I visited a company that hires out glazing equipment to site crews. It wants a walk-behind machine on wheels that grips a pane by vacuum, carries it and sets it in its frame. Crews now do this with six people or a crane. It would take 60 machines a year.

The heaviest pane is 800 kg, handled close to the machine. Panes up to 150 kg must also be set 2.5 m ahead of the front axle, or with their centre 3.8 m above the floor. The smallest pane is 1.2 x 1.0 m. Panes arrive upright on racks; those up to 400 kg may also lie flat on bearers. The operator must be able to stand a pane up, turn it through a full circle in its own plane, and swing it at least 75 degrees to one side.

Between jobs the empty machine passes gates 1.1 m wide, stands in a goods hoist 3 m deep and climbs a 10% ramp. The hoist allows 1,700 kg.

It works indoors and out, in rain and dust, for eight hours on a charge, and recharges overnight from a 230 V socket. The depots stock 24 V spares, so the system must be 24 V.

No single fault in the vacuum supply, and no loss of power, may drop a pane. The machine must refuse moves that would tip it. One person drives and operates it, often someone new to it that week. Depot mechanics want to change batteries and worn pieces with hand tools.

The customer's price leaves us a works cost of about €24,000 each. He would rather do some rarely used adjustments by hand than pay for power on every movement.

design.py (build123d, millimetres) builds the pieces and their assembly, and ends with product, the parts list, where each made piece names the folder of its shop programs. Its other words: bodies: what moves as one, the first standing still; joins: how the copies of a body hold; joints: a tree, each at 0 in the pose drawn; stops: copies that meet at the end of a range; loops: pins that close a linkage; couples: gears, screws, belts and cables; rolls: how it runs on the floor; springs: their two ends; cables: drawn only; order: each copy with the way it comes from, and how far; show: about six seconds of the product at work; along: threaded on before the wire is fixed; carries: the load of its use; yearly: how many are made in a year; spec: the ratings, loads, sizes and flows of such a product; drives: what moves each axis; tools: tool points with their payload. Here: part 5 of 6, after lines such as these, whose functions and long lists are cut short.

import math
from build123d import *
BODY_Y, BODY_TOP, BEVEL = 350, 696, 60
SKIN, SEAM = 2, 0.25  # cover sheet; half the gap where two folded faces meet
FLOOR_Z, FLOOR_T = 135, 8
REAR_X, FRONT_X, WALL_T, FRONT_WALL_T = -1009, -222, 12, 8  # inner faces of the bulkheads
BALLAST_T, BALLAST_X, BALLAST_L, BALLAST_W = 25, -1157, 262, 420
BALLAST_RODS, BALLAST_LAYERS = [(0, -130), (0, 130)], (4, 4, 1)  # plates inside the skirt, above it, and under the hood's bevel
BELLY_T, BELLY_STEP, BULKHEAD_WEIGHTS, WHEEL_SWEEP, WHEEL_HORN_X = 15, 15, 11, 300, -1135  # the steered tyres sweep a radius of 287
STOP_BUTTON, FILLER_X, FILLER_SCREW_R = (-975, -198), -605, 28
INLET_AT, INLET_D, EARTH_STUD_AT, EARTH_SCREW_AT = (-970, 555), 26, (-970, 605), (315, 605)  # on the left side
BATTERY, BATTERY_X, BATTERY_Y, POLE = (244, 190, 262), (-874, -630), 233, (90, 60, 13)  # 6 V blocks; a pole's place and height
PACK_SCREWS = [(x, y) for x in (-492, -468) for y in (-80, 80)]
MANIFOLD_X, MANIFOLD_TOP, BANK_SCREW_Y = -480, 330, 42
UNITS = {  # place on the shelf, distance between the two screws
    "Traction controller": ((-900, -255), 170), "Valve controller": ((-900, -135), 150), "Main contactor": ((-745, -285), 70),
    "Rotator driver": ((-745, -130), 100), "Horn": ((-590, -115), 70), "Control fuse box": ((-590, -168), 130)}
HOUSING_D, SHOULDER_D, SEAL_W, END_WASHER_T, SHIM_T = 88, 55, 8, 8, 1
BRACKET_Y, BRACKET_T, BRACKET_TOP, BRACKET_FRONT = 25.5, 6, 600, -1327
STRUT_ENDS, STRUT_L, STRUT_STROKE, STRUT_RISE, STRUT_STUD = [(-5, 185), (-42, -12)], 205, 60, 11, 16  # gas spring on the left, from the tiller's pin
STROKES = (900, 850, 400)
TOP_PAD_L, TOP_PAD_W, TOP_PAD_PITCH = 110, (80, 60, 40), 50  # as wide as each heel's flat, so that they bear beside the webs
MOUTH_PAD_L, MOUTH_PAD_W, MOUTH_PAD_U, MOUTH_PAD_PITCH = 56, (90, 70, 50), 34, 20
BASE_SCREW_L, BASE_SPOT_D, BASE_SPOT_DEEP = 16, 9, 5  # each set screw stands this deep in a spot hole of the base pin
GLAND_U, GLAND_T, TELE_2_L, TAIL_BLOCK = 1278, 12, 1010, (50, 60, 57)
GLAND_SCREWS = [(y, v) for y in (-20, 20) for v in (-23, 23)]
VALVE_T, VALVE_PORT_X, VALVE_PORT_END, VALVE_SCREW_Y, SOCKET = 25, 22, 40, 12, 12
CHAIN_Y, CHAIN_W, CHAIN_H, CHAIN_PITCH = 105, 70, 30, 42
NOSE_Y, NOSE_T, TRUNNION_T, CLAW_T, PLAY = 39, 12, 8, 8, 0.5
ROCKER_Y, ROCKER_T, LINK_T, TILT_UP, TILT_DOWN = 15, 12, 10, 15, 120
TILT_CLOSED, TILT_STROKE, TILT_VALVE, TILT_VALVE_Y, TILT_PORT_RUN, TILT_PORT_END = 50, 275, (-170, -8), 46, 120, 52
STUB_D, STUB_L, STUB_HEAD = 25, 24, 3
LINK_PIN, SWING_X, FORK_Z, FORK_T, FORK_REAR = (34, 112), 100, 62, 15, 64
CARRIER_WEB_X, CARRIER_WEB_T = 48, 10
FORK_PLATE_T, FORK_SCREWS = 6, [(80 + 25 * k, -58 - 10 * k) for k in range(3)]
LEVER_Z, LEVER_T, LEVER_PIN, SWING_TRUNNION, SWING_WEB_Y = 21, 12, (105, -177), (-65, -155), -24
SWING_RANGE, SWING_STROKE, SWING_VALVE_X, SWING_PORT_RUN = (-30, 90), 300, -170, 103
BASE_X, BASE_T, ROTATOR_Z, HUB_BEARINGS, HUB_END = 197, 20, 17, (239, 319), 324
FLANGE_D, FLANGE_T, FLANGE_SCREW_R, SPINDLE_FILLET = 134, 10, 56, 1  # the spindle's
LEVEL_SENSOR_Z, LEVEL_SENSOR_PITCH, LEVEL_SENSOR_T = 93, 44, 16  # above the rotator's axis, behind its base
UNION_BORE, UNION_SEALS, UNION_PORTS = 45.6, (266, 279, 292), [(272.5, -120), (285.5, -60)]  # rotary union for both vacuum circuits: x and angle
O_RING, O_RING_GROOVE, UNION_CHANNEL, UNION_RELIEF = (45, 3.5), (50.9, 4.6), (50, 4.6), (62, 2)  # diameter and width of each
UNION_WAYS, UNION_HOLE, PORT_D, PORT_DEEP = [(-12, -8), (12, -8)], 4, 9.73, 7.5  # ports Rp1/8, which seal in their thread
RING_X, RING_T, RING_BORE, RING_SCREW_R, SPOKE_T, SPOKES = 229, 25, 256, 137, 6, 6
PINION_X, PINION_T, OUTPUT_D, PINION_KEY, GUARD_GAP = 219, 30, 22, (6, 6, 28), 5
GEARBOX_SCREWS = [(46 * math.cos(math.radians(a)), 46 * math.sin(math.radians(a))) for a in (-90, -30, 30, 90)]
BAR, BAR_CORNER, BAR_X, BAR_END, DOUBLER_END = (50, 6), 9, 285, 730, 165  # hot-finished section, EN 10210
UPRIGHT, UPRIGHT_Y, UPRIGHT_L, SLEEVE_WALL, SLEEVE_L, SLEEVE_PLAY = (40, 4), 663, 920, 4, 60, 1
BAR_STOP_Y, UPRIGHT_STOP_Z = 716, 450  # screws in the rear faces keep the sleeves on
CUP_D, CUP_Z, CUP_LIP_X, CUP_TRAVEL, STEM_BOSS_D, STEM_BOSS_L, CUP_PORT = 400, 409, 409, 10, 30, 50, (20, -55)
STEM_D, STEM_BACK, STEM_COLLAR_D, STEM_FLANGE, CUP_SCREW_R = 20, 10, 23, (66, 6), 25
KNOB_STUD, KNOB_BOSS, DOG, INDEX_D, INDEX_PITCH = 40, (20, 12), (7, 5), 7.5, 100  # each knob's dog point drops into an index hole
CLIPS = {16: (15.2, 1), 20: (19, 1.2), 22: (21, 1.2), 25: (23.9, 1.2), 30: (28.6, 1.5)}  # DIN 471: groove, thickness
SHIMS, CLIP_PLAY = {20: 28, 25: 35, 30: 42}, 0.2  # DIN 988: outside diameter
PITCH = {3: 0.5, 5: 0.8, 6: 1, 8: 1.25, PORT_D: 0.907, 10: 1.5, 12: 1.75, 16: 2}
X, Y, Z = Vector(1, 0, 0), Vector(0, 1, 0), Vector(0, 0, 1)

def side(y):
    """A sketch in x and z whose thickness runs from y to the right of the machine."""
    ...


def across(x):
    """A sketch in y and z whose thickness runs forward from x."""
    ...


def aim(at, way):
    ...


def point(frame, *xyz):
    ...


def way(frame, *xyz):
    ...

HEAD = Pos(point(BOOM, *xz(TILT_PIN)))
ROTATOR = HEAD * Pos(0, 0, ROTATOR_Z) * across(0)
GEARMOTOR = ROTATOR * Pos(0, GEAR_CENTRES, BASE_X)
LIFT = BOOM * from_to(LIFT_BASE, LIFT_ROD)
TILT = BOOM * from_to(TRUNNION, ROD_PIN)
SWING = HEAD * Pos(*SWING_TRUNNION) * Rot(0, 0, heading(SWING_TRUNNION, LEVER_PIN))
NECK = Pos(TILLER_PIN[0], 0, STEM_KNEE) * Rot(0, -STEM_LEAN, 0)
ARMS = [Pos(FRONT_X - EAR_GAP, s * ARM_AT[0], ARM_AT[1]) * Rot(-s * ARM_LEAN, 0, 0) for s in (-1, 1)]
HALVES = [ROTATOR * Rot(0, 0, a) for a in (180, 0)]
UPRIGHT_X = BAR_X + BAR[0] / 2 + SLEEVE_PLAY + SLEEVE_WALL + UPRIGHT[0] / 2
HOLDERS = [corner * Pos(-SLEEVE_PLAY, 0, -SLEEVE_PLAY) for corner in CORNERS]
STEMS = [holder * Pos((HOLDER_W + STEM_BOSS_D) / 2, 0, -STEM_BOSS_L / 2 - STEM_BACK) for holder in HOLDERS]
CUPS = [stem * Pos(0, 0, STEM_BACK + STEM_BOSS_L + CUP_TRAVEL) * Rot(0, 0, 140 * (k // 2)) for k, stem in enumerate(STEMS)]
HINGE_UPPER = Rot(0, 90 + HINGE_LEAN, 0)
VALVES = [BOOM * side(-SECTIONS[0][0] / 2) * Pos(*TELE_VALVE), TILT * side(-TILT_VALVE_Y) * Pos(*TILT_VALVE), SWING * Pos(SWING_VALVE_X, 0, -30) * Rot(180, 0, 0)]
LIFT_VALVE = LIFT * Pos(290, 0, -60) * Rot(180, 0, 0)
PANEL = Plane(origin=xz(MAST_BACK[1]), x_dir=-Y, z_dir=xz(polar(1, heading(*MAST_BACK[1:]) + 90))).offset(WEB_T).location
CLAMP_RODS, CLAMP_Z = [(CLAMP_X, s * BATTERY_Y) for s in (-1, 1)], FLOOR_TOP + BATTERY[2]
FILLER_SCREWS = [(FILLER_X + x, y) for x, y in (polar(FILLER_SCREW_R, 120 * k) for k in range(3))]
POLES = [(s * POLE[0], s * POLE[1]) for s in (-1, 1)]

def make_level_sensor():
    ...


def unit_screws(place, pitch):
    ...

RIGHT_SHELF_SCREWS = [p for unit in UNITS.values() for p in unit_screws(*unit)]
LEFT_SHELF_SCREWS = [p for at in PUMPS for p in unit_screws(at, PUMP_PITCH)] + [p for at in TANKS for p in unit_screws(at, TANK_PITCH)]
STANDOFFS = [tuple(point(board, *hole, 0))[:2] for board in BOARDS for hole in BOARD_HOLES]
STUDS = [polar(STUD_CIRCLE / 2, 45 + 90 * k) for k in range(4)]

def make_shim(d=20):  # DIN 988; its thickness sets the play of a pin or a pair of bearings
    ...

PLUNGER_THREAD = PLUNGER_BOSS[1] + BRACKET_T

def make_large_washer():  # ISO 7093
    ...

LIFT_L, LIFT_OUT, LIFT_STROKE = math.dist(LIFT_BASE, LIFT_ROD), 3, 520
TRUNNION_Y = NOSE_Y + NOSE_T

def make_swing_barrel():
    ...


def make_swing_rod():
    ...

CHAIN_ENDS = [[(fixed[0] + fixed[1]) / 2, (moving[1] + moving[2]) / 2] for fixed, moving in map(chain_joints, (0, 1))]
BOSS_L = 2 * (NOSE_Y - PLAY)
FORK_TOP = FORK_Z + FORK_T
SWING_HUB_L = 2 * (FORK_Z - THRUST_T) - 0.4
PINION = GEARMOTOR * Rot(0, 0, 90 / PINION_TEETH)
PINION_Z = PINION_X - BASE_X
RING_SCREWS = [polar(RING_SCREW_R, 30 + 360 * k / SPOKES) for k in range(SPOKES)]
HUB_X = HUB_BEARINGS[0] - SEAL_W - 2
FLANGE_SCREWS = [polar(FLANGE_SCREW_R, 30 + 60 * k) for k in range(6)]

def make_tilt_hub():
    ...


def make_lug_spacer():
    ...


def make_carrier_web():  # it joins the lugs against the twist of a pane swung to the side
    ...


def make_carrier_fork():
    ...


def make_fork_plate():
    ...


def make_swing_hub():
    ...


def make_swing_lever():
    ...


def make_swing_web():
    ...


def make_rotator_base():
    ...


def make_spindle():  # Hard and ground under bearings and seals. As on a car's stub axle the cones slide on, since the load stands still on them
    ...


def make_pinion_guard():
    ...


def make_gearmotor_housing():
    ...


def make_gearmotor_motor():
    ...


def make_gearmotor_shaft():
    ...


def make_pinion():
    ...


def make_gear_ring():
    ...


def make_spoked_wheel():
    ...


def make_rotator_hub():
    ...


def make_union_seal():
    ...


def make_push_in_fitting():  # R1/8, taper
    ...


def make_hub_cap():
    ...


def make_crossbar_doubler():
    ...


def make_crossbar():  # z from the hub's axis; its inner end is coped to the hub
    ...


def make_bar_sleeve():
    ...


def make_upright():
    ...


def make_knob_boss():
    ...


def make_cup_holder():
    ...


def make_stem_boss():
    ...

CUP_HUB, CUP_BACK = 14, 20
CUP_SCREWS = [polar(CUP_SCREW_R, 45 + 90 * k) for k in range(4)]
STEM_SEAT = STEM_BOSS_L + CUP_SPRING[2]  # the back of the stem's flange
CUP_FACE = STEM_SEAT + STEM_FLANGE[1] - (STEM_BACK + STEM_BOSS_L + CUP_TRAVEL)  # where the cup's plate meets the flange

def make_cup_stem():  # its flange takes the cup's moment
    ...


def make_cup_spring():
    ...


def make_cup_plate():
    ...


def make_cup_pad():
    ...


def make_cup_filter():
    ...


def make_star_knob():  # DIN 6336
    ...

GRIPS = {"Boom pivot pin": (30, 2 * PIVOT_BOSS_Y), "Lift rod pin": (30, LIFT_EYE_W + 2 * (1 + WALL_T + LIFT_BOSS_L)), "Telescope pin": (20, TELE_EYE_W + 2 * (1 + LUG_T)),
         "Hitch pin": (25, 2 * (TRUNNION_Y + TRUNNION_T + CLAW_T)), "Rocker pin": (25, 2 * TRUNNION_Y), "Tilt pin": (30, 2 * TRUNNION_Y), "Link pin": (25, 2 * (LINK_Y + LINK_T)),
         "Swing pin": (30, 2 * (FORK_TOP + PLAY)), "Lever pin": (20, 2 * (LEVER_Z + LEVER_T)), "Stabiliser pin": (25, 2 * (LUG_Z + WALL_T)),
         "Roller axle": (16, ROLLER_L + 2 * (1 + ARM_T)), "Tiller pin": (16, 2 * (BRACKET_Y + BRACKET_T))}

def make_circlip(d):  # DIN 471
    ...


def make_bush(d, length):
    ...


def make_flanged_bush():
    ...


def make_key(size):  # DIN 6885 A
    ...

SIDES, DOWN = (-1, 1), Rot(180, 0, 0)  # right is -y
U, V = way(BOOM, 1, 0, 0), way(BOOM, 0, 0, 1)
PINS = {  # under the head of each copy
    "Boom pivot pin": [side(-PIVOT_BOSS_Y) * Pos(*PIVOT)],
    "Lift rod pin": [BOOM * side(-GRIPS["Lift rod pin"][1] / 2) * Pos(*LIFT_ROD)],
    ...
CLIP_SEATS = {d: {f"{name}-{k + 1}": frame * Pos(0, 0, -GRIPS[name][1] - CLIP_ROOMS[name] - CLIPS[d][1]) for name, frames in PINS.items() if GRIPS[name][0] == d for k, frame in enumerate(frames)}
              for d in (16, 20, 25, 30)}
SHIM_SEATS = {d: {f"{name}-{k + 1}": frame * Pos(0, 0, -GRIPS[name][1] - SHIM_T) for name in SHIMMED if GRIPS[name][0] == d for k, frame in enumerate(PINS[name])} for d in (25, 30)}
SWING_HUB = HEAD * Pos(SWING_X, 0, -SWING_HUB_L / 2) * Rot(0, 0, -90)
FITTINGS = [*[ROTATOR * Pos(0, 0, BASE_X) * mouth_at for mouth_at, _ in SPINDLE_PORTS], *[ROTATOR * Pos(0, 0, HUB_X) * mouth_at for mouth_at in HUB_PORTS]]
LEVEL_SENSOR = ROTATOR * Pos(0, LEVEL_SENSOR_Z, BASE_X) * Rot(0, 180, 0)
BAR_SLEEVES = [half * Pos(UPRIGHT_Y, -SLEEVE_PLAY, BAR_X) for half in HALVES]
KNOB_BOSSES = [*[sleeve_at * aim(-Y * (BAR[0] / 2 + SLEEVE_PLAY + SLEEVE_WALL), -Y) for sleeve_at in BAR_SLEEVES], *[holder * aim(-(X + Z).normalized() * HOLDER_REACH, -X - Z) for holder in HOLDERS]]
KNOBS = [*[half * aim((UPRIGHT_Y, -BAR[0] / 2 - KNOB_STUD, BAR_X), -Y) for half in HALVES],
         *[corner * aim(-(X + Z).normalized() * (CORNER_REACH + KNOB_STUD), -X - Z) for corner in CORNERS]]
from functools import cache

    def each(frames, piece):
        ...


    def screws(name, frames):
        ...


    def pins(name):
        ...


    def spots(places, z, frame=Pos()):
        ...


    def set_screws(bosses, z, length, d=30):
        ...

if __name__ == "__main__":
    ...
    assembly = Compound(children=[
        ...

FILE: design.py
        HEAD * side(BOSS_L / 2) * make_tilt_hub(),  # Tilt hub-1
        HEAD * side(ROCKER_Y) * Pos(*LINK_PIN) * make_lug_spacer(),  # Lug spacer-1
        HEAD * across(CARRIER_WEB_X) * make_carrier_web(),  # Carrier web-1
        *each([HEAD * Pos(0, 0, z) for z in (-FORK_TOP, FORK_Z)], make_carrier_fork()),  # Carrier fork
        *each([HEAD * Pos(*SWING_TRUNNION, z) for z in (-FORK_TOP, FORK_Z)], make_bush(STUB_D, FORK_T)),  # Swing trunnion bush
        HEAD * Pos(0, 0, FORK_TOP) * make_fork_plate(),  # Fork plate-1
        *screws("ISO4762 M8x16", spots(FORK_SCREWS, FORK_TOP + FORK_PLATE_T, HEAD)),  # Fork screw
        *each([HEAD * aim((SWING_X, 0, s * FORK_Z), Z * -s) for s in SIDES], make_flanged_bush()),  # Swing bush
        *pins("Swing pin"),  # Swing pin
        SWING_HUB * make_swing_hub(),  # Swing hub-1
        *screws("ISO4026 M8x10", set_screws([SWING_HUB], SWING_HUB_L / 2, 10)),  # Swing set screw
        *each([HEAD * Pos(0, 0, z) for z in (-LEVER_Z - LEVER_T, LEVER_Z)], make_swing_lever()),  # Swing lever
        HEAD * side(SWING_WEB_Y) * make_swing_web(),  # Swing web-1
        *pins("Lever pin"),  # Lever pin
        SWING * make_swing_barrel(),  # Swing cylinder barrel-1
        SWING * make_swing_rod(),  # Swing cylinder rod-1
        ROTATOR * Pos(0, 0, BASE_X) * make_rotator_base(),  # Rotator base-1
        ROTATOR * Pos(0, 0, BASE_X) * make_spindle(),  # Spindle-1
        *screws("ISO4762 M10x25", spots(FLANGE_SCREWS, BASE_X + BASE_T + FLANGE_T, ROTATOR)),  # Flange screw
        LEVEL_SENSOR * make_level_sensor(),  # Level sensor-1
        *screws("ISO4762 M6x30", spots(unit_screws((0, 0), LEVEL_SENSOR_PITCH), LEVEL_SENSOR_T, LEVEL_SENSOR)),  # Level sensor screw
        GEARMOTOR * make_pinion_guard(),  # Pinion guard-1
        GEARMOTOR * make_gearmotor_housing(),  # Rotator gearbox-1
        GEARMOTOR * make_gearmotor_motor(),  # Rotator motor-1
        *screws("ISO4762 M8x25", [GEARMOTOR * Pos(*p, -8) * DOWN for p in GEARBOX_SCREWS]),  # Gearbox screw
        PINION * make_gearmotor_shaft(),  # Rotator output shaft-1
        PINION * Pos(0, 0, PINION_Z) * make_pinion(),  # Pinion-1
        PINION * Pos(OUTPUT_D / 2 - 3.5, 0, PINION_Z + PINION_T / 2) * Rot(0, 90, 0) * make_key(PINION_KEY),  # Pinion key-1
        PINION * Pos(0, 0, PINION_Z + PINION_T + 0.2) * make_circlip(OUTPUT_D),  # Pinion circlip-1
        ROTATOR * Pos(0, 0, RING_X) * make_gear_ring(),  # Gear ring-1
        ROTATOR * Pos(0, 0, RING_X + RING_T) * make_spoked_wheel(),  # Spoked wheel-1
        *screws("ISO7380 M6x20", spots(RING_SCREWS, RING_X + RING_T + SPOKE_T, ROTATOR)),  # Ring screw
        ROTATOR * Pos(0, 0, HUB_X) * make_rotator_hub(),  # Rotator hub-1
        *each([ROTATOR * Pos(0, 0, x) for x in UNION_SEALS], make_union_seal()),  # Union seal
        *each(FITTINGS, make_push_in_fitting()),  # Vacuum fitting
        ROTATOR * Pos(0, 0, HUB_END) * make_hub_cap(),  # Hub cap-1
        ROTATOR * Pos(0, 0, BAR_X + BAR[0] / 2) * make_crossbar_doubler(),  # Crossbar doubler-1
        *each([half * Pos(0, 0, BAR_X) * Rot(0, 90, 0) for half in HALVES], make_crossbar()),  # Crossbar
        *screws("ISO4762 M8x10", [half * Pos(BAR_STOP_Y, 0, BAR_X - BAR[0] / 2) * DOWN for half in HALVES]),  # Crossbar stop screw
        *each([sleeve_at * Rot(0, 90, 0) * Pos(0, 0, -SLEEVE_L / 2) for sleeve_at in BAR_SLEEVES], make_bar_sleeve()),  # Bar sleeve
        *each([half * Pos(UPRIGHT_Y, -UPRIGHT_L / 2, UPRIGHT_X) * Rot(-90, 0, 0) for half in HALVES], make_upright()),  # Upright
        *screws("ISO4762 M6x10", [half * Pos(UPRIGHT_Y, s * UPRIGHT_STOP_Z, UPRIGHT_X - UPRIGHT[0] / 2) * DOWN for half in HALVES for s in SIDES]),  # Upright stop screw
        *each([holder * Pos(0, -SLEEVE_L / 2, 0) * Rot(-90, 0, 0) for holder in HOLDERS], make_cup_holder()),  # Cup holder
        *each(KNOB_BOSSES, make_knob_boss()),  # Knob boss
        *each(KNOBS, make_star_knob()),  # Star knob
        *each(STEMS, make_stem_boss()),  # Stem boss
        *each([cup * Pos(0, 0, CUP_FACE - STEM_SEAT - STEM_FLANGE[1]) for cup in CUPS], make_cup_stem()),  # Cup stem
        *screws("ISO7380 M6x16", [spot * DOWN for cup in CUPS for spot in spots(CUP_SCREWS, CUP_FACE - STEM_FLANGE[1], cup)]),  # Cup screw
        *each([stem * DOWN for stem in STEMS], make_large_washer()),  # Stem washer
        *screws("ISO4762 M10x20", [stem * Pos(0, 0, -2.5) * DOWN for stem in STEMS]),  # Stem screw, thread lock
        *each([stem * Pos(0, 0, STEM_BOSS_L) for stem in STEMS], make_cup_spring()),  # Cup spring
        *each(CUPS, make_cup_plate()),  # Suction cup plate
        *each(CUPS, make_cup_pad()),  # Suction cup pad
        *each([cup * Pos(*CUP_PORT, CUP_BACK) for cup in CUPS], make_cup_filter()),  # Suction cup filter
        *each(SHIM_SEATS[25].values(), make_shim(25)),  # Pin shim 25
        *each(SHIM_SEATS[30].values(), make_shim(30)),  # Pin shim 30
        *each(CLIP_SEATS[16].values(), make_circlip(16)),  # Circlip 16
        *each(CLIP_SEATS[20].values(), make_circlip(20)),  # Circlip 20
        *each(CLIP_SEATS[25].values(), make_circlip(25)),  # Circlip 25
        *each(CLIP_SEATS[30].values(), make_circlip(30)),  # Circlip 30
    ])


# ================================================================ pieces
STEEL, SHEET, SHAFT, GEAR, ACETAL = "structural steel S355", "steel DC01", "alloy steel 42CrMo4", "steel C45", "acetal (POM)"
GREEN, DARK, PALE, ZINC, GALVANISED = "#0ab00f paint", "#343a40 paint", "#e8eaec paint", "zinc steel", "#929294 hot-dip zinc steel"
MADE = {
    (STEEL, DARK): ["Floor", "Side plate", "Rear bulkhead", "Front bulkhead", "Mast cheek", "Right mast fairing", "Left mast fairing", "Mast web", "Mast back", "Pivot boss", "Mast boss",
                    "Mast weight", "Keel", "Axle beam", "Axle saddle", "Front platform", "Front deck", "Rear platform", "Tail skirt", "Tail weight", "Tail deck", "Hood tab", "Steering head", "Steering stop",
                    "Stabiliser ear", "Stabiliser lug", "Ballast plate", "Wide ballast plate", "Top ballast plate", "Belly weight", "Bulkhead weight", "Battery tray", "Battery clamp",
                    "Kingpin", "Rear axle", "Steering finger", "Kingpin weight", "Axle weight"],
    (STEEL, GREEN): ["Outer boom", "First boom", "Second boom", "Hand extension", "Outer collar", "First collar", "Second collar", "Adjuster boss", "Heel cap", "Pivot block", "Lift lug",
                     "Lift boss", "Cylinder lug", "Tall cylinder lug", "First bridge", "Second bridge", "Gland plate", "Channel post", "Cover post", "Extension stop", "Hitch plate",
                     "Lift pad", "Lip strap", "Lug plate", "Nose plate", "Nose web", "Nose spacer"],
    ("mild steel S235", GREEN): ["Hose guide"],
    (STEEL, ZINC): ["Steering hub", "Tiller cheek", "Left tiller cheek", "Tiller bridge", "Tiller stem", "Tiller neck", "Tiller foot", "Strut boss", "Stabiliser cheek", "Stabiliser plate",
                    "Stabiliser boss", "Stabiliser bridge", "Roller plate", "End washer", "Claw", "Keeper plate", "Hub cap", "Bearing cover", "Plunger boss", "Boom prop"],
    (STEEL, GALVANISED): ["Trunnion plate", "Rocker", "Rocker hub", "Tilt link", "Carrier lug", "Tilt hub", "Lug spacer", "Carrier web", "Carrier fork", "Swing hub", "Swing lever", "Swing web",
                          "Fork plate", "Rotator base", "Spoked wheel", "Rotator hub", "Crossbar doubler", "Crossbar", "Bar sleeve", "Upright", "Cup holder", "Stem boss", "Knob boss"],
    (SHEET, GREEN): ["Front hood", "Rear hood", "Axle guard"],
    (SHEET, DARK): ["Body cover", "Hatch"],
    (SHEET, PALE): ["Deck tray", "Chain trough", "Chain channel", "Chain guide", "Chain cover", "Channel stay"],
    (SHEET, GALVANISED): ["Pinion guard"],
    (SHAFT, ZINC): [*GRIPS, "Lift base pin", "Trunnion stub", "Spindle", "Cup stem"],
    (GEAR, ZINC): ["Pinion", "Gear ring"],
    ("mild steel S235", ZINC): ["Extend pipe", "Retract pipe", "Feed pipe", "Return pipe", "Tilt pipe", "Swing pipe", "Control shelf", "Vacuum shelf"],
    (ACETAL, "white plastic"): ["Roller", "Heel pad", *[f"Mouth pad {w}" for w in MOUTH_PAD_W], *[f"Top pad {w}" for w in TOP_PAD_W], "Pad dowel", "Adjuster plug", "Tail block"],
    ("spring steel", ZINC): ["Cup spring"],
    ("FR4", "#1c6b34 plastic"): ["Vacuum control board"]}
STANDARD = {
    "ROD M12x255": ["Ballast rod"], "ISO7089 M12": ["Ballast washer"], "ISO7040 M12": ["Ballast nut"], "ROD M8x290": ["Clamp rod"], "ISO7040 M8": ["Clamp nut", "Stud nut"],
    "ISO7380 M5x8": ["Hinge screw", "Tray screw", "Chain screw", "Filler screw"], "ISO7380 M5x10": ["Hatch top screw", "Hatch side screw"], "ISO7380 M5x16": ["Prop screw"],
    "ISO7380 M6x8": ["Hood screw", "Pad screw", "Trough screw"], "ISO7380 M6x12": ["Guard screw", "Post screw"], "ISO7380 M6x16": ["Cup screw"], "ISO7380 M6x20": ["Ring screw"],
    "ISO4762 M5x8": ["Unit screw", "Switch screw", "Earth screw"], "ISO4762 M5x12": ["Charger screw"], "ISO4762 M6x10": ["Tiller head screw", "Latch screw", "Upright stop screw"],
    "ISO4762 M6x16": ["Sensor screw"], "ISO4762 M6x30": ["Valve screw", "Level sensor screw"], "ISO4762 M6x35": ["Coupler screw", "Lift valve screw"],
    "ISO4762 M8x10": ["Crossbar stop screw"], "ISO4762 M8x16": ["Shelf side screw", "Shelf rear screw", "Keeper screw", "Pack screw", "Fork screw"], "ISO4762 M8x20": ["Gland screw"],
    "ISO4762 M8x25": ["Gearbox screw"], "ISO4762 M8x80": ["Bank screw"], "ISO4762 M10x16": ["Claw screw"], "ISO4762 M10x20": ["Stem screw, thread lock"], "ISO4762 M10x25": ["Flange screw"],
    "ISO4762 M10x30": ["Axle screw"], "ISO4762 M10x40": ["Stub screw"], "ISO4762 M10x70": ["Tail screw"], "ISO4762 M12x20": ["Nose screw"], "ISO4017 M12x20": ["Wheel bolt"],
    "ISO4017 M12x25": ["End screw, thread lock"], "ISO4017 M16x16": ["Adjuster screw, thread lock"], "ISO4026 M8x10": ["Swing set screw"], "ISO4026 M6x8": ["Set screw"],
    f"ISO4026 M8x{BASE_SCREW_L}": ["Base pin set screw"],
    "MAGNET 32x7": ["Transmitter magnet"], "STANDOFF M3x12": ["Standoff"], "CLINCH M5": ["Clinch nut"], "STUD M5x12": ["Earth stud", "Stay stud"], "ISO7040 M5": ["Earth nut", "Stay nut"], "ISO7045 M3x6": ["Board screw"]}


def xyz(v):
    return [round(c, 4) for c in Vector(v)]


def thread(d, a, b, male=False, pitch=None):
    return {"male": male, "d": d, "pitch": pitch or PITCH[d], "from": xyz(a), "to": xyz(b)}


def pad_threads(frame, deep=6):
    return [thread(6, point(frame, 0, s * VALVE_SCREW_Y, 0), point(frame, 0, s * VALVE_SCREW_Y, -deep)) for s in SIDES]


def stub_threads(axis, half, wall):
    seat = half - (STUB_L - wall - 2 * PLAY)
    return [thread(10, axis * s * seat, axis * s * (seat - 15)) for s in SIDES]


def chain_thread(k, run):
    end = CHAIN_ENDS[k][run] + Z * CHAIN_W / 2
    return [thread(5, *[end + Y * (2 * run - 1) * (CHAIN_H / 2 - deep) for deep in (0, 5)])]


def circlip(d):
    return f"shaft circlip DIN 471 {d} x {CLIPS[d][1]}, groove {CLIPS[d][0]} x {CLIPS[d][1] + 0.1:.1f}"


BLACK, GREY, BRIGHT, CHROME = "black plastic", "grey plastic", "bright steel", "chrome"
DEVICE_NUT, DEVICE_THREAD = ("PA6", GREY, 4, [thread(22, (0, 0, 0), (0, 0, 6), pitch=1.5)]), [thread(22, (0, 0, -0.5), (0, 0, -16), True, 1.5)]
BUSH = ("steel with bronze and PTFE lining", "tin-plated steel")
WHEEL = "foam-filled turf wheel 16 x 7.50-8, 1100 kg"
BOUGHT = {  # name as sold: piece: material, finish, grams, threads
    "recessed snap-in handle 88 x 38": {"Recessed handle": ("ABS", "#55585c plastic", 14)},
    "cable grommet 20 x 16 for 2 mm sheet": {"Grommet": ("rubber", "black rubber", 1)},
    "edge bush 22 x 16 for a 12 mm wall, nylon": {"Rear cable bush": ("PA6", BLACK, 3)},
    "edge bush 44 x 38 for an 8 mm wall, nylon": {"Front cable bush": ("PA6", BLACK, 7)},
    "large or penny washer ISO7093 M10, 30 x 2.5, zinc steel": {"Tail washer": ("steel", ZINC, 12), "Stem washer": ("steel", ZINC, 12)},
    "torque hinge 40 x 50, steel, 4 N m, for M5": {"Hinge deck leaf": ("steel", "blackened steel", 28), "Hinge hood leaf": ("steel", "blackened steel", 22)},
    "emergency stop button 22 mm, 36 mm head, twist release, 2 NC": {
        "Emergency stop body": ("PA6", BLACK, 14, DEVICE_THREAD), "Emergency stop head": ("PA6", "#c81e1e plastic", 14),
        "Emergency stop nut": DEVICE_NUT, "Emergency stop contacts": ("PA6", GREY, 30)},
    "emergency stop legend disc 56 mm": {"Emergency stop legend": ("PVC", "#f0d800 plastic", 3)},
    "battery isolator switch 24 V 250 A with removable key, 22 mm neck": {
        "Isolator body": ("PA6", BLACK, 190, [thread(22, (0, 0, 0), (0, 0, 10), True, 1.5)]), "Isolator key": ("PA6", "#c81e1e plastic", 12), "Isolator nut": DEVICE_NUT},
    "key switch 22 mm, 2 positions, 24 V 5 A, IP65": {"Key switch body": ("PA6", BLACK, 45, DEVICE_THREAD), "Key switch key": ("steel", BRIGHT, 10), "Key switch nut": DEVICE_NUT},
    "signal lamp 22 mm, LED 24 V, red and green, IP65": {"Vacuum lamp": ("PC", "#3c8c46 plastic", 18, DEVICE_THREAD), "Vacuum lamp nut": DEVICE_NUT},
    "back-entry pressure gauge 40, vacuum -1 to 0 bar, R1/8": {
        "Vacuum gauge case": ("steel", "black paint", 55, [thread(PORT_D, (0, 0, 0), (0, 0, -8), True)]), "Vacuum gauge dial": ("aluminium", "white paint", 3), "Vacuum gauge pointer": ("aluminium", "black paint", 0.2)},
    "radio transmitter with two sticks, keys for rotate, suck and release, stop button and two magnet pockets": {"Radio transmitter": ("ABS", "#3a3a3c plastic", 520)},
    "AGM battery 6 V 210 Ah": {"Battery": ("ABS", GREY, 30000, [thread(8, (*at, BATTERY[2] + POLE[2]), (*at, BATTERY[2])) for at in POLES])},
    "hydraulic power pack 24 V 2 kW, 5 L/min at 180 bar, with 10 L tank and relief valve 210 bar": {
        "Power pack": ("steel", BLACK, 25000, [*[thread(8, (MANIFOLD_X, s * BANK_SCREW_Y, MANIFOLD_TOP), (MANIFOLD_X, s * BANK_SCREW_Y, MANIFOLD_TOP - 20)) for s in SIDES],
                                               *[thread(5, (*at, BODY_TOP - SKIN), (*at, BODY_TOP - SKIN - 6)) for at in FILLER_SCREWS],
                                               thread(36, (FILLER_X, 0, BODY_TOP + 10), (FILLER_X, 0, BODY_TOP), True, 2)])},
    "tank breather cap M36 x 2": {"Filler cap": ("steel", ZINC, 70, [thread(36, (0, 0, 0), (0, 0, 9), pitch=2)])},
    "proportional valve bank 24 V, 4 sections, 210 bar": {"Valve bank": ("steel", ZINC, 7000)},
    "battery charger 230 V to 24 V 30 A": {"Charger": ("aluminium", "aluminium", 2000)},
    "traction controller 24 V 250 A with key input, brake and contactor outputs": {"Traction controller": ("aluminium", BLACK, 1500)},
    "valve controller 24 V, 16 outputs 2 A, 8 inputs, with radio receiver": {"Valve controller": ("aluminium", BLACK, 550)},
    "main contactor 24 V 250 A": {"Main contactor": ("PA6", BLACK, 430)},
    "battery terminal fuse 250 A with holder and cap, M8": {"Main fuse": ("PA6", BLACK, 120, [thread(8, (0, 0, 0), (0, 0, -10), True)])},
    "blade fuse box 32 V, 8 ways on two feeds": {"Control fuse box": ("PA6", BLACK, 160)},
    "mains inlet 230 V 10 A, IP44, with sprung lid, fuse and potted lead": {
        "Mains inlet": ("PA6", BLACK, 45, [thread(INLET_D, (0, 0, -0.5), (0, 0, -16), True, 1.5)]), "Mains inlet nut": ("PA6", BLACK, 5, [thread(INLET_D, (0, 0, 0), (0, 0, 6), pitch=1.5)])},
    "bolt-on inclination sensor 24 V, two axes, IP67": {"Level sensor": ("aluminium", BLACK, 60)},
    "bolt-on strain sensor 24 V with amplifier and trip output": {"Overload sensor": ("stainless steel", BRIGHT, 110)},
    "reversing motor driver 24 V 30 A": {"Rotator driver": ("aluminium", "aluminium", 240)},
    "warning horn 24 V 5 W with back-up cell, sounds when either hold line drops": {"Horn": ("ABS", BLACK, 140)},
    "diaphragm vacuum pump 24 V 60 W, 35 L/min, -85 kPa, with inlet filter and water trap": {"Vacuum pump": ("aluminium", "aluminium", 1500)},
    "vacuum reserve tank 1.8 L with check valve, 3/2 suck and release valve 24 V, normally open from tank to cups, and vacuum switch with two contacts": {"Vacuum tank": ("aluminium", "aluminium", 1300)},
    "transaxle 24 V 2.2 kW, gearbox 45:1 with differential, 25 N m brake and motor encoder, 2200 kg": {
        "Transaxle housing": ("cast iron", "black paint", 50000), "Transaxle shaft": ("steel", BRIGHT, 2700, [thread(12, (*p, 0), (*p, -12)) for p in STUDS])},
    WHEEL + ", 4 holes": {"Front rim": ("steel", "#e6dfda paint", 3000), "Front tyre": ("rubber", "black rubber", 14000)},
    WHEEL + ", with hub": {"Rear rim": ("steel", "#e6dfda paint", 3700), "Rear tyre": ("rubber", "black rubber", 14000)},
    "ball bearing 6006-2RS, 30 x 55 x 13": {"Wheel bearing outer ring": ("bearing steel 100Cr6", "ground steel", 65), "Wheel bearing inner ring": ("bearing steel 100Cr6", "ground steel", 50)},
    "push-in hub cap 55": {"Wheel cap": ("steel", "#e6dfda paint", 90)},
    "taper roller bearing 32009, 45 x 75 x 20": {"Taper bearing outer ring": ("bearing steel 100Cr6", "ground steel", 110), "Taper bearing inner ring": ("bearing steel 100Cr6", "ground steel", 225)},
    "rotary shaft seal 55 x 75 x 8, type AS, nbr": {"Shaft seal": ("rubber NBR", "black rubber", 25)},
    "push-in pneumatic fitting R1/8, coated taper thread, 8 mm tube, straight, 10 bar": {"Vacuum fitting": ("brass", "nickel", 17, [thread(PORT_D, (0, 0, 0), (0, 0, -6), True)])},
    **{f"shim ring {d} x {outside} x {SHIM_T}, steel, DIN 988": {f"Pin shim {d}" if d in SHIM_SEATS else "Shim": ("steel", BRIGHT, round((outside**2 - d**2) / 162, 1))} for d, outside in SHIMS.items()},
    "parallel key DIN6885 A 8 x 7 x 40, steel C45": {"Steering key": (GEAR, BRIGHT, 17)},
    "parallel key DIN6885 A 6 x 6 x 28, steel C45": {"Pinion key": (GEAR, BRIGHT, 7.5)},
    "inductive switch 24 V, range 8 mm": {"Tiller switch": ("PA6", BLACK, 110)},
    "inductive switch M8 x 1, 24 V, range 2 mm, with lock nut": {"Low tiller switch": ("stainless steel", BRIGHT, 12, [thread(8, (0, 0, 0), (0, 0, -BRACKET_T), True, 1)])},
    f"gas spring 8/18, stroke {STRUT_STROKE}, length {STRUT_L}, 400 N, ball sockets": {
        "Gas spring tube": ("steel", "black paint", 85), "Gas spring rod": ("steel", "blackened steel", 50), "Gas spring stud": ("steel", ZINC, 12, [thread(8, (0, 0, 0), (0, 0, -STRUT_STUD), True)])},
    "slotted shoulder screw DIN 923 M6 x 5": {"Guide screw": ("steel", ZINC, 7, [thread(6, (0, 0, 0), (0, 0, -9), True)])},
    "short index plunger M16x1.5, pin 10, travel 6": {
        "Index plunger body": ("steel", ZINC, 22, [thread(16, (0, 0, 0), (0, 0, -PLUNGER_THREAD), True, 1.5)]), "Index plunger pin": ("steel", "#5a1418 plastic", 26)},
    "tiller head 24 V with throttle, keys and belly switch": {
        "Tiller head": ("PA6", "#3a3a3c plastic", 1400), "Thumb control": ("PA6", "#6aa820 plastic", 25), "Belly button": ("PA6", "#b41414 plastic", 35), "Tiller key": ("PA6", "#9ad83c plastic", 4)},
    "spring bolt latch, bolt 12, travel 12": {"Latch body": ("steel", ZINC, 140), "Latch bolt": ("steel", ZINC, 125)},
    "ball lock pin 16 x 100 with folding grip": {"Lock pin": ("steel", ZINC, 220)},
    "wrapped composite bush 30 x 34 x 30": {"Pivot bush": (*BUSH, 45)},
    "wrapped composite bush 25 x 28 x 25": {"Rocker bush": (*BUSH, 23)},
    "wrapped composite bush 25 x 28 x 10": {"Link bush": (*BUSH, 9)},
    "wrapped composite bush 25 x 28 x 8": {"Tilt trunnion bush": (*BUSH, 7)},
    "wrapped composite bush 25 x 28 x 15": {"Swing trunnion bush": (*BUSH, 14)},
    "flanged composite bush 30 x 34 x 16, flange 42": {"Swing bush": (*BUSH, 31)},
    f"hydraulic cylinder 80/40 x {LIFT_STROKE}, 210 bar": {
        "Lift cylinder barrel": ("steel", PALE, 15000, pad_threads(LIFT.inverse() * LIFT_VALVE, 12)), "Lift cylinder rod": ("steel", CHROME, 11500)},
    f"hydraulic cylinder 40/30 x {STROKES[0]} with feed-through rod, 210 bar": {
        "First telescope cylinder barrel": ("steel", PALE, 7500), "First telescope cylinder rod": ("steel", CHROME, 5500)},
    f"hydraulic cylinder 40/30 x {STROKES[1]} with gland flange, 210 bar": {
        "Second telescope cylinder barrel": ("steel", PALE, 6600, [*[thread(8, (0, *p), (-GLAND_T, *p)) for p in GLAND_SCREWS], thread(10, (-TELE_2_L, 0, 0), (12 - TELE_2_L, 0, 0))]),
        "Second telescope cylinder rod": ("steel", CHROME, 6200)},

    f"hydraulic cylinder 63/28 x {TILT_STROKE} with trunnions, 210 bar": {
        "Tilt cylinder barrel": ("steel", PALE, 5600, pad_threads(TILT.inverse() * VALVES[1]) + stub_threads(Y, TRUNNION_Y - PLAY, TRUNNION_T)), "Tilt cylinder rod": ("steel", CHROME, 3200)},
    f"hydraulic cylinder 40/25 x {SWING_STROKE} with trunnions, 210 bar": {
        "Swing cylinder barrel": ("steel", PALE, 3500, pad_threads(SWING.inverse() * VALVES[2]) + stub_threads(Z, FORK_Z - PLAY, FORK_T)), "Swing cylinder rod": ("steel", CHROME, 1800)},
    "double counterbalance valve G1/4, 210 bar": {"Holding valve": ("steel", ZINC, 1300)},
    "flange-mounted double counterbalance valve G1/4 with two test points, 210 bar": {"Lift valve": ("steel", ZINC, 1300)},
    "quick coupler block for two vacuum lines": {"Coupler block": ("steel", ZINC, 650)},
    "cable chain 60 x 24, pitch 42, radius 63": {"First cable chain": ("PA6", BLACK, 750, chain_thread(0, 0)), "First cable chain end": ("PA6", BLACK, 90, chain_thread(0, 1))},
    "cable chain 60 x 24, pitch 42, radius 55": {"Second cable chain": ("PA6", BLACK, 700, chain_thread(1, 0)), "Second cable chain end": ("PA6", BLACK, 90, chain_thread(1, 1))},
    "worm gear motor 24 V 250 W 3000 rpm, gearbox 300:1 self-locking": {
        "Rotator gearbox": ("aluminium", "#8c8c8e paint", 2400), "Rotator motor": ("steel", "#3a3a3c paint", 3200), "Rotator output shaft": ("steel", BRIGHT, 750)},
    "star grip 40 with M10 x 45 stud, dog point": {"Star knob": ("PA6", "#3a3a3c plastic", 45, [thread(10, (0, 0, 0), (0, 0, -KNOB_STUD), True)])},
    "vacuum suction cup 400 mm with filter": {
        "Suction cup plate": ("aluminium", "#2c2c2e paint", 1750, [thread(6, (*at, CUP_FACE), (*at, CUP_BACK)) for at in CUP_SCREWS]), "Suction cup pad": ("rubber NBR", "#2c2c2e rubber", 1500),
        "Suction cup filter": ("stainless steel", BRIGHT, 3)},
    **{circlip(d): {f"Circlip {d}": ("spring steel", ZINC, round(d * d / 330, 1))} for d in (16, 20, 25)},
    circlip(30): {"Circlip 30": ("spring steel", ZINC, 3.3), "Wheel circlip": ("spring steel", ZINC, 3.3)},
    circlip(OUTPUT_D): {"Pinion circlip": ("spring steel", ZINC, 1.5)}}
PIECES = {name: {"folder": name.lower().replace(" ", "_"), "material": material, "finish": finish} for (material, finish), names in MADE.items() for name in names}
PIECES |= {name: {"bought": size, "finish": ZINC} for size, names in STANDARD.items() for name in names}
PIECES |= {name: {"bought": sold, **dict(zip(("material", "finish", "grams", "threads"), facts))} for sold, parts in BOUGHT.items() for name, facts in parts.items()}
PIECES["Union seal"] = {"bought": f"ORING {O_RING[0]}x{O_RING[1]}", "material": "rubber NBR", "finish": "black rubber"}
PIECES["Floor"]["threads"] = [thread(8, (*p, FLOOR_T), (*p, 0)) for p in PACK_SCREWS + CLAMP_RODS]
PIECES["Rear platform"]["threads"] = [thread(12, (BALLAST_X + x, y, WALL_T), (BALLAST_X + x, y, 0)) for x, y in BALLAST_RODS]

# ================================================================ order of assembly and joins
JOINS = []


def c(name, first=1, last=0):
    """The copies of a piece, from one number to another."""
    return [f"{name}-{k}" for k in range(first, max(first, last) + 1)]


def put(copies, source, travel=60, **words):
    return {"put": copies, "from": xyz(source), "travel": travel, **words}


def join(how, copies, source, travel, *hosts):
    """A step whose copies are joined to each host; a list of hosts has one for each copy."""
    for host in hosts:
        JOINS.extend([copy.lstrip("@"), other, how] for copy, other in zip(copies, host if len(host) > 1 else host * len(copies)))
    return put(copies, source, travel)


def weld(copies, source, *hosts):  # MAG fillet welds in a jig
    return join("weld", copies, source, 300, *hosts)


def press(copies, source, *hosts):
    return join("press", copies, source, 100, *hosts)


def both(step, name, first, axis, *rest, count=1):
    """The step for the right copies of a piece and then for the left ones."""
    return [step(c(name, first + k * count, first + (k + 1) * count - 1), axis * s, *[[r[k]] if isinstance(r, tuple) else r for r in rest]) for k, s in enumerate(SIDES)]


def two(name, first=1):
    return tuple(c(name, first, first + 1))


def group(name, first, *steps):
    return {"group": name, "steps": [{"put": first}, *steps]}


def pinned(name, k=1):
    """A pin goes in and gets its shim, if it has one, and its circlip."""
    (d, grip), out = GRIPS[name], way(PINS[name][k - 1], 0, 0, 1)
    rings = [(f"{ring} {d}", list(seats[d])) for ring, seats in (("Pin shim", SHIM_SEATS), ("Circlip", CLIP_SEATS)) if f"{name}-{k}" in seats.get(d, ())]
    return [put(c(name, k), out, grip + 20), *[put(c(ring, seats.index(f"{name}-{k}") + 1), -out, 20) for ring, seats in rings]]


def taper(k):
    return c("Taper bearing outer ring", k) + c("Taper bearing inner ring", k)


def copies_in(*steps):
    return [copy for step in steps for copy in (copies_in(*step["steps"]) if "steps" in step else step["put"]) if copy[0] != "@"]


def with_clip(name, k=1):
    return copies_in(*pinned(name, k))


FLOOR, CHEEKS, SIDE_PLATES, PLATFORM = c("Floor"), two("Mast cheek"), two("Side plate"), c("Rear platform")
CHASSIS = [
    {"put": FLOOR},
    *[step for k, s in enumerate(SIDES) for step in (
        group(f"cheek {k + 1}", [CHEEKS[k]], weld(c("Mast boss", k + 1), Y * -s, [CHEEKS[k]]), weld(c("Pivot boss", k + 1), Y * s, [CHEEKS[k]]),
              weld(c(("Right", "Left")[k] + " mast fairing"), Y * s, [CHEEKS[k]])), put([f"@cheek {k + 1}"], Z, 300))],
    weld(c("Mast weight", 1, 2), X, list(CHEEKS)), *both(weld, "Keel", 1, Y, FLOOR, two("Mast weight")), weld(c("Battery tray", 1, 2), Z, FLOOR),
    weld(c("Mast web"), X + Z, CHEEKS[:1], CHEEKS[1:]), weld(c("Mast back"), -X, CHEEKS[:1], CHEEKS[1:]),
    weld(c("Rear bulkhead"), -X, FLOOR, CHEEKS[:1], CHEEKS[1:], c("Keel"), c("Keel", 2)), weld(c("Front bulkhead"), X, FLOOR, c("Keel"), c("Keel", 2)),
    *both(weld, "Side plate", 1, Y, FLOOR, c("Rear bulkhead"), c("Front bulkhead")),
    weld(c("Axle beam", 1, 2), X, c("Front bulkhead")), weld(c("Axle saddle", 1, 2), -Z, c("Axle beam", 1, 2)),
    weld(c("Front platform"), Z, c("Front bulkhead"), c("Axle beam"), c("Axle beam", 2), SIDE_PLATES[:1], SIDE_PLATES[1:]), weld(c("Front deck"), Z, c("Front platform")),
    *both(weld, "Stabiliser ear", 1, Y, SIDE_PLATES), *both(weld, "Stabiliser lug", 1, Y, two("Stabiliser ear"), count=2),
    weld(PLATFORM, -X, c("Rear bulkhead")), weld(c("Belly weight"), -Z, PLATFORM),
    *[weld(c("Bulkhead weight", k), -X, c("Rear bulkhead")) for k in range(1, BULKHEAD_WEIGHTS + 1)], weld(c("Steering head"), Z, PLATFORM), weld(c("Steering stop", 1, 2), -Z, PLATFORM),
    *[weld(c("Tail weight", k + 1), Z, c("Tail weight", k) if k else PLATFORM) for k in range(4)],
    weld(c("Tail skirt"), Z, PLATFORM, c("Rear bulkhead")), weld(c("Tail deck"), Z, c("Tail weight", 4), c("Steering head")), weld(c("Hood tab", 1, 2), Z, c("Tail deck"))]
JOINS += [[cheek, *FLOOR, "weld"] for cheek in CHEEKS]
JOINS += [[f"Circlip {d}-{k}", shaft, "snap"] for d, seats in CLIP_SEATS.items() for k, shaft in enumerate(seats, 1)]
JOINS += [["Wheel circlip-1", "Rear axle-1", "snap"], ["Wheel circlip-2", "Rear axle-1", "snap"], ["Pinion circlip-1", "Rotator output shaft-1", "snap"]]

KINGPIN_GROUP = group("kingpin", c("Kingpin"), weld(c("Rear axle"), Y, c("Kingpin")), weld(c("Steering finger"), Z, c("Kingpin")),
                      weld(c("Kingpin weight"), -Z, c("Kingpin")), *both(weld, "Kingpin weight", 2, Y, c("Kingpin weight")),
                      *both(weld, "Axle weight", 1, Y, two("Kingpin weight", 2)), *both(weld, "Axle weight", 3, Y, two("Axle weight")))
BRACKET = group("tiller bracket", c("Steering hub"), weld(c("Bearing cover"), -Z, c("Steering hub")), weld(c("Tiller cheek"), -Y, c("Steering hub")), weld(c("Left tiller cheek"), Y, c("Steering hub")),
                weld(c("Plunger boss"), -Y, c("Tiller cheek")), weld(c("Tiller bridge"), Z, c("Steering hub"), c("Tiller cheek"), c("Left tiller cheek")),
                put(c("Tiller switch"), Z), put(c("Switch screw", 1, 2), Z, 100), put(c("Low tiller switch"), Y))
TILLER = group("tiller", c("Tiller stem"), weld(c("Tiller neck"), Z, c("Tiller stem")), weld(c("Tiller foot", 1, 2), -Z, c("Tiller stem")), weld(c("Strut boss"), Y, c("Tiller stem")),
               put(c("Tiller head") + c("Thumb control", 1, 2) + c("Belly button") + c("Tiller key", 1, 2), way(NECK, 0, 0, 1)), put(c("Tiller head screw"), way(NECK, -1, 0, 0)))
TILLER_STEPS = [TILLER, {"put": ["@tiller"], "path": [xyz(X * -12), xyz(Z * 150)]}, *pinned("Tiller pin"), put(c("Index plunger body") + c("Index plunger pin"), -Y),
                put(c("Gas spring stud", 1, 2) + c("Gas spring tube") + c("Gas spring rod"), Y), {"put": c("Stud nut"), "path": [xyz(Y * -12), xyz(X * -60)]}]
JOINS += [[f"Taper bearing outer ring-{k}", host, "press"] for k, host in enumerate(2 * c("Steering head") + 2 * c("Rotator hub"), 1)]
JOINS += [[f"Taper bearing inner ring-{k}", host, "press"] for k, host in enumerate(2 * c("Kingpin"), 1)]
JOINS += [[f"Wheel bearing outer ring-{k}", f"Rear rim-{(k + 1) // 2}", "press"] for k in range(1, 5)]
STEERING = [
    KINGPIN_GROUP, put(taper(1), -Z), press(c("Shaft seal"), -Z, c("Steering head")), put(["@kingpin"], -Z, 300), put(taper(2), Z, 100), put(c("Steering key"), X, 20),
    BRACKET, put(["@tiller bracket"], Z), put(c("Shim"), Z), put(c("End washer"), Z), put(c("End screw, thread lock"), Z),
    *[step for k, s in enumerate(SIDES, 1) for step in (
        group(f"rear wheel {k}", c("Rear rim", k) + c("Rear tyre", k),
              *[put(c("Wheel bearing outer ring", 2 * k - e) + c("Wheel bearing inner ring", 2 * k - e), Y * s * (1 - 2 * e), 100) for e in (1, 0)]),
        put([f"@rear wheel {k}"], Y * s, 200), put(c("Wheel circlip", k), Y * s, 100), press(c("Wheel cap", k), Y * s, c("Rear rim", k)))]]
DRIVE = [
    put(c("Transaxle housing") + c("Transaxle shaft", 1, 2), -Z, 300), put(c("Axle screw", 1, 8), -Z), put(c("Axle guard"), X, 100), put(c("Guard screw", 1, 2), -Z, 320),
    *[put(c("Front rim", k) + c("Front tyre", k), Y * s, 200) for k, s in enumerate(SIDES, 1)], *both(put, "Wheel bolt", 1, Y, 100, count=4)]
EQUIPMENT = [
    put(c("Power pack"), Z, 600), put(c("Pack screw", 1, 4), Z, 300), put(c("Charger"), Z, 200), put(c("Charger screw", 1, 2), -X, 100),
    put(c("Valve bank"), Z, 200), put(c("Bank screw", 1, 2), Z, 120), *[put(c("Battery", k) + c("Battery", k + 2), Z, 600) for k in (1, 2)], put(c("Main fuse"), Z, 300),
    {"put": c("Battery clamp", 1, 2), "path": [xyz(X * 12), xyz(Z * 300)]}, put(c("Clamp rod", 1, 2), Z, 400), put(c("Clamp nut", 1, 2), Z, 100),
    group("control shelf", c("Control shelf"), press(c("Standoff", 1, len(STANDOFFS)), -Z, c("Control shelf"))), put(["@control shelf"], Z - Y, 150), put(c("Vacuum shelf"), Z + Y, 150),
    *both(put, "Shelf side screw", 1, Y, 40, count=2), put(c("Shelf rear screw", 1, 4), X, 40),
    join("snap", c("Rear cable bush", 1, 2), X, 30, c("Rear bulkhead")), join("snap", c("Front cable bush"), -X, 25, c("Front bulkhead")),
    put([f"{name}-1" for name in UNITS] + c("Vacuum pump", 1, 2) + c("Vacuum tank", 1, 2) + c("Vacuum control board", 1, 2), Z, 100),
    put(c("Unit screw", 1, len(RIGHT_SHELF_SCREWS + LEFT_SHELF_SCREWS)) + c("Board screw", 1, len(STANDOFFS)), Z, 150),
    put(c("Key switch body") + c("Key switch key") + c("Vacuum lamp", 1, 2), way(PANEL, 0, 0, 1)),
    *[put([f"Vacuum gauge {part}-{k}" for part in ("case", "dial", "pointer")], way(PANEL, 0, 0, 1)) for k in (1, 2)],
    put(c("Key switch nut") + c("Vacuum lamp nut", 1, 2), way(PANEL, 0, 0, -1), 40),
    put(c("Earth screw"), X, 30), put(c("Overload sensor"), -Y), put(c("Sensor screw", 1, 2), -Y),
    *[put([plate], Z, 140) for plate in c("Ballast plate", 1, BALLAST_LAYERS[0]) + c("Wide ballast plate", 1, BALLAST_LAYERS[1]) + c("Top ballast plate")],
    put(c("Ballast rod", 1, 2), Z, 280), put(c("Ballast washer", 1, 2), Z, 30), put(c("Ballast nut", 1, 2), Z, 30)]
COVERS = [
    group("body cover", c("Body cover"), press(c("Clinch nut", 1, 8), -Z, c("Body cover")), *both(press, "Clinch nut", 9, -Y, c("Body cover"), count=2),
          put(c("Emergency stop legend"), Z), put(c("Emergency stop body") + c("Emergency stop head"), Z), put(c("Emergency stop nut"), -Z),
          put(c("Emergency stop contacts"), -Z), press(c("Earth stud"), Y, c("Body cover")), put(c("Earth nut"), -Y), put(c("Mains inlet"), Y), put(c("Mains inlet nut"), -Y),
          put(c("Isolator body"), -Z), put(c("Isolator nut"), Z), put(c("Isolator key"), Z)),
    {"put": ["@body cover"], "path": [xyz(Z * 200), xyz(X * 450), xyz(Z * 400)]}, put(c("Filler screw", 1, 3), Z, 20), put(c("Filler cap"), Z),  # it comes off forward under the raised boom
    *[step for k, s in enumerate(SIDES, 1) for step in (
        group(f"hatch {k}", c("Hatch", k), join("snap", c("Recessed handle", k), Y * s, 30, c("Hatch", k))), put([f"@hatch {k}"], Y * s + Z, 100))],
    put(c("Hatch top screw", 1, 8), Z, 20), *both(put, "Hatch side screw", 1, Y, 20, count=4),
    group("transmitter", c("Radio transmitter"), join("glue", c("Transmitter magnet", 1, 2), -Y, 20, c("Radio transmitter"))), put(["@transmitter"], Y),
    group("rear hood", c("Rear hood"), join("snap", c("Recessed handle", 5, 6), Z, 30, c("Rear hood")), put(c("Grommet"), Z - X, 20)),
    put(["@rear hood"], Z - X * 0.4, 300), put(c("Hood screw", 1, 2), -X, 20),
    group("front hood", c("Front hood"), *[join("snap", c("Recessed handle", k), Y * s, 30, c("Front hood")) for k, s in enumerate(SIDES, 3)],
          join("press", c("Clinch nut", 13, 16), way(HINGE_UPPER, 0, 0, -1), 20, c("Front hood")),
          put(c("Hinge deck leaf", 1, 2) + c("Hinge hood leaf", 1, 2), X), put(c("Hinge screw", 5, 8), way(HINGE_UPPER, 0, 0, 1), 20)),
    put(["@front hood"], Z, 300), put(c("Hinge screw", 1, 4), Z, 20), put(c("Deck tray"), Z), put(c("Tray screw", 1, 2), Z),
    put(c("Boom prop"), Z), put(c("Prop screw", 1, 2), Z)]
JOINS += [[f"Vacuum gauge {a}-{k}", f"Vacuum gauge {b}-{k}", "press"] for a, b in (("dial", "case"), ("pointer", "dial")) for k in (1, 2)]
JOINS += [[magnet, "Hatch-2", "magnet"] for magnet in c("Transmitter magnet", 1, 2)]


def stabiliser(k):
    arm, first, cheeks, plates = ARMS[k - 1], 2 * k - 1, c("Stabiliser cheek", 2 * k - 1, 2 * k), c("Stabiliser plate", 2 * k - 1, 2 * k)
    out, up = way(arm, 0, 1, 0), way(arm, 0, 0, 1)
    return group(f"stabiliser {k}", plates[:1], weld(c("Stabiliser boss", k), up, plates[:1]), *both(weld, "Stabiliser cheek", first, out, plates[:1]),
                 weld(plates[1:] + c("Stabiliser bridge", k) + c("Roller plate", first, 2 * k), up, cheeks[:1], cheeks[1:]),
                 put(c("Roller", k), -up, 100), *pinned("Roller axle", k), put(c("Latch body", k) + c("Latch bolt", k), up), put(c("Latch screw", 4 * k - 3, 4 * k), up))


STABILISERS = [stabiliser(1), stabiliser(2)]


def collars(k, name, host):
    return [*both(weld, name, 1, Y, host), *both(weld, "Adjuster boss", 2 * k + 1, Y, two(name))]


def mouth_pads(k):
    return c(f"Mouth pad {MOUTH_PAD_W[k - 1]}", 1, 2)


def pads(k, host):
    """The pads on the heel of section k. They are pressed in, so that none drops out while it slides in."""
    top = c(f"Top pad {TOP_PAD_W[k - 1]}")
    return [*both(press, "Heel pad", 3 * k - 2, Y, host), press(c("Heel pad", 3 * k), -V, host), press(c("Pad dowel", 2 * k - 1, 2 * k), V, host), press(top, V, c("Pad dowel", 2 * k - 1), c("Pad dowel", 2 * k))]


def guided(k, section):
    """Section k slides in; while it stands 200 out, the mouth's pads are pushed in beside it."""
    drawn_out = {copy: xyz(U * 200) for copy in copies_in(section)}
    return [put(["@" + section["group"]], U, 1600), *[{"put": [pad], "path": [xyz(U * 80), xyz(V * s * 20), xyz(Y * -200)], "aside": drawn_out} for pad, s in zip(mouth_pads(k), SIDES)],
            *[{"put": c("Pad screw", 4 * k - 2 + s, 4 * k - 1 + s), "path": [xyz(V * s * (22 if (k, s) == (1, -1) else 100)), xyz(Y * -200)]} for s in SIDES], *both(put, "Adjuster plug", 2 * k - 1, Y, 40), *both(put, "Adjuster screw, thread lock", 2 * k - 1, Y, 30)]


def valve(k):
    out = way(VALVES[k - 1], 0, 0, 1)
    return [put(c("Holding valve", k), out), put(c("Valve screw", 2 * k - 1, 2 * k), out)]


def cylinder(name):
    return c(f"{name} cylinder barrel") + c(f"{name} cylinder rod")


def piped(k, name, title):
    return group(f"{name} cylinder", cylinder(title), *valve(k), join("crimp", c(f"{title} pipe", 1, 2), way(VALVES[k - 1], 0, 1, 0), 30, c("Holding valve", k), c(f"{title} cylinder barrel")))


def stubs(first, axis):
    return [*both(put, "Trunnion stub", first, axis, 40), *both(put, "Stub screw", first, axis, 60)]


def kept(name, k):
    first, *rest = pinned(name)
    return [first, put(c("Keeper plate", k), -Y, 20), put(c("Keeper screw", k), -Y, 30), *rest]


OUTER, FIRST, SECOND, EXTENSION = c("Outer boom"), c("First boom"), c("Second boom"), c("Hand extension")
OUTER_GROUP = group("outer boom", OUTER, *collars(0, "Outer collar", OUTER), weld(c("Heel cap"), -U, OUTER), weld(c("Lug plate"), V, OUTER), weld(c("Pivot block"), V, c("Lug plate")),
                    weld(c("Cylinder lug", 1, 2), V, OUTER), weld(c("Hose guide"), -V, OUTER),
                    weld(c("Lift pad"), -V, OUTER), weld(c("Lift lug", 1, 2), -V, c("Lift pad")), *both(weld, "Lift boss", 1, Y, two("Lift lug")), *both(press, "Pivot bush", 1, Y, c("Pivot block")))
FIRST_GROUP = group("first stage", FIRST, *collars(1, "First collar", FIRST), weld(c("First bridge"), V, FIRST), weld(c("Lip strap"), -V, FIRST),
                    weld(c("Cylinder lug", 3, 4) + c("Gland plate") + c("Channel post", 1, 2), V, c("First bridge")), *pads(1, FIRST))
SECOND_GROUP = group("second stage", SECOND, *collars(2, "Second collar", SECOND), weld(c("Second bridge"), V, SECOND),
                     weld(c("Tall cylinder lug", 1, 2) + c("Cover post", 1, 2), V, c("Second bridge")), *pads(2, SECOND))
EXTENSION_GROUP = group("hand extension", EXTENSION, *both(weld, "Hitch plate", 1, Y, EXTENSION), weld(c("Extension stop"), V, EXTENSION), *pads(3, EXTENSION))
FEED_GROUP = group("second cylinder", cylinder("Second telescope"), join("crimp", c("Feed pipe"), U, 30, c("Second telescope cylinder barrel")))
TAIL_STEPS = [put(c("Tail block"), V, 100), put(c("Tail washer"), -U, 20), put(c("Tail screw"), -U, 80)]
TROUGH = [put(c("Chain trough"), Y, 100), put(c("Trough screw", 1, 2), Y, 150), put(c("First cable chain"), V + Y * 0.1, 200), put(c("Chain screw"), -V)]
CHANNEL = group("channel", c("Chain channel"), weld(c("Chain guide"), -V, c("Chain channel")), join("press", c("Stay stud", 1, 2), Y, 20, c("Chain channel")),
                put(c("Channel stay"), -Y), put(c("Stay nut", 1, 2), -Y),
                put(c("First cable chain end"), -V), put(c("Chain screw", 2), V),
                put(c("Second cable chain"), V), put(c("Chain screw", 3), -V))
CHAIN_COVER = group("chain cover", c("Chain cover"), put(c("Second cable chain end"), -V), put(c("Chain screw", 4), V, 20))
JOINS += [["Feed pipe-1", "First telescope cylinder rod-1", "crimp"], *[[f"{name} pipe-1", "Holding valve-1", "crimp"] for name in ("Extend", "Retract")]]
GUIDED = [guided(k, section) for k, section in enumerate((FIRST_GROUP, SECOND_GROUP, EXTENSION_GROUP), 1)]
DRAWN_OUT = copies_in(SECOND_GROUP, EXTENSION_GROUP, *GUIDED[2]) + c("Lock pin")
LIFT_GROUP = group("lift cylinder", cylinder("Lift"), put(c("Lift valve"), way(LIFT_VALVE, 0, 0, 1)), put(c("Lift valve screw", 1, 2), way(LIFT_VALVE, 0, 0, 1)))
BOOM_STEPS = [
    LIFT_GROUP, put(["@lift cylinder"], Z + X, 400), put(c("Lift base pin"), Y, 200), put(c("Base pin set screw", 1, 2), Z, 20),
    OUTER_GROUP, put(["@outer boom"], V, 300), *pinned("Boom pivot pin"), *pinned("Lift rod pin"), put(c("Set screw", 1, 2), -X, 20), put(c("Set screw", 3, 4), -V, 20),
    FIRST_GROUP, *GUIDED[0], SECOND_GROUP, *GUIDED[1], EXTENSION_GROUP, *GUIDED[2], put(c("Lock pin"), -Y, 120), put(c("Guide screw"), V),
    {"put": cylinder("First telescope"), "path": [xyz(U * -14), xyz(V * 100)]}, *pinned("Telescope pin", 1), pinned("Telescope pin", 2)[0],
    {"put": with_clip("Telescope pin", 2)[1:], "path": [xyz(Y * 6.5), xyz(V * 80)]},
    join("crimp", c("Extend pipe"), U, 20, c("First telescope cylinder barrel")), join("crimp", c("Retract pipe"), -U, 20, c("First telescope cylinder barrel")),
    put(c("Holding valve"), -V), put(c("Valve screw", 1, 2), -Y),
    FEED_GROUP, {"put": ["@second cylinder"], "path": [xyz(U * -95), xyz(V * 150)]}, *TAIL_STEPS, join("crimp", c("Return pipe"), U, 15, c("First telescope cylinder rod"), c("Second telescope cylinder barrel")),
    put(c("Gland screw", 1, 4), U, 60, aside={copy: xyz(U * 200) for copy in DRAWN_OUT}), *pinned("Telescope pin", 3), *TROUGH, CHANNEL, put(["@channel"], Y, 150), put(c("Post screw", 1, 2), V),
    CHAIN_COVER, put(["@chain cover"], V, 100), put(c("Post screw", 3, 4), V, 20)]

NOSE_PLATES, LUGS, LEVERS = two("Nose plate"), two("Carrier lug"), two("Swing lever")
NOSE = group("nose", NOSE_PLATES[:1], weld(c("Nose web", 1, 2), Y, NOSE_PLATES[:1]), weld(c("Nose plate", 2), Y, c("Nose web"), c("Nose web", 2)),
             weld(c("Nose spacer"), Y, NOSE_PLATES[:1], NOSE_PLATES[1:]))
TRUNNION_PLATES = [group(f"trunnion plate {k}", c("Trunnion plate", k), press(c("Tilt trunnion bush", k), Y * s, c("Trunnion plate", k))) for k, s in enumerate(SIDES, 1)]
ROCKER_GROUP = group("rocker", c("Rocker hub"), *both(weld, "Rocker", 1, Y, c("Rocker hub")), *both(press, "Rocker bush", 1, Y, c("Rocker hub")))
LINKS = [group(f"link {k}", c("Tilt link", k), press(c("Link bush", 2 * k - 1, 2 * k), Y * s, c("Tilt link", k))) for k, s in enumerate(SIDES, 1)]
CARRIER = group("carrier", c("Tilt hub"), weld(c("Carrier lug"), -Y, c("Tilt hub")), weld(c("Lug spacer"), Y, LUGS[:1]), weld(c("Carrier web"), Y, LUGS[:1]),
                weld(c("Carrier lug", 2), Y, c("Tilt hub"), c("Lug spacer"), c("Carrier web")),
                weld(c("Carrier fork", 1, 2), X, LUGS[:1], LUGS[1:]), *both(press, "Pivot bush", 3, Y, c("Tilt hub")),
                *both(press, "Swing trunnion bush", 1, Z, two("Carrier fork")), put(c("Fork plate"), Z), put(c("Fork screw", 1, 3), Z),
                *[{"put": c("Swing bush", k), "path": [xyz(Z * -s * 20), xyz(X * 100)]} for k, s in enumerate(SIDES, 1)])
JOINS += [[f"Swing bush-{k}", f"Carrier fork-{k}", "press"] for k in (1, 2)]
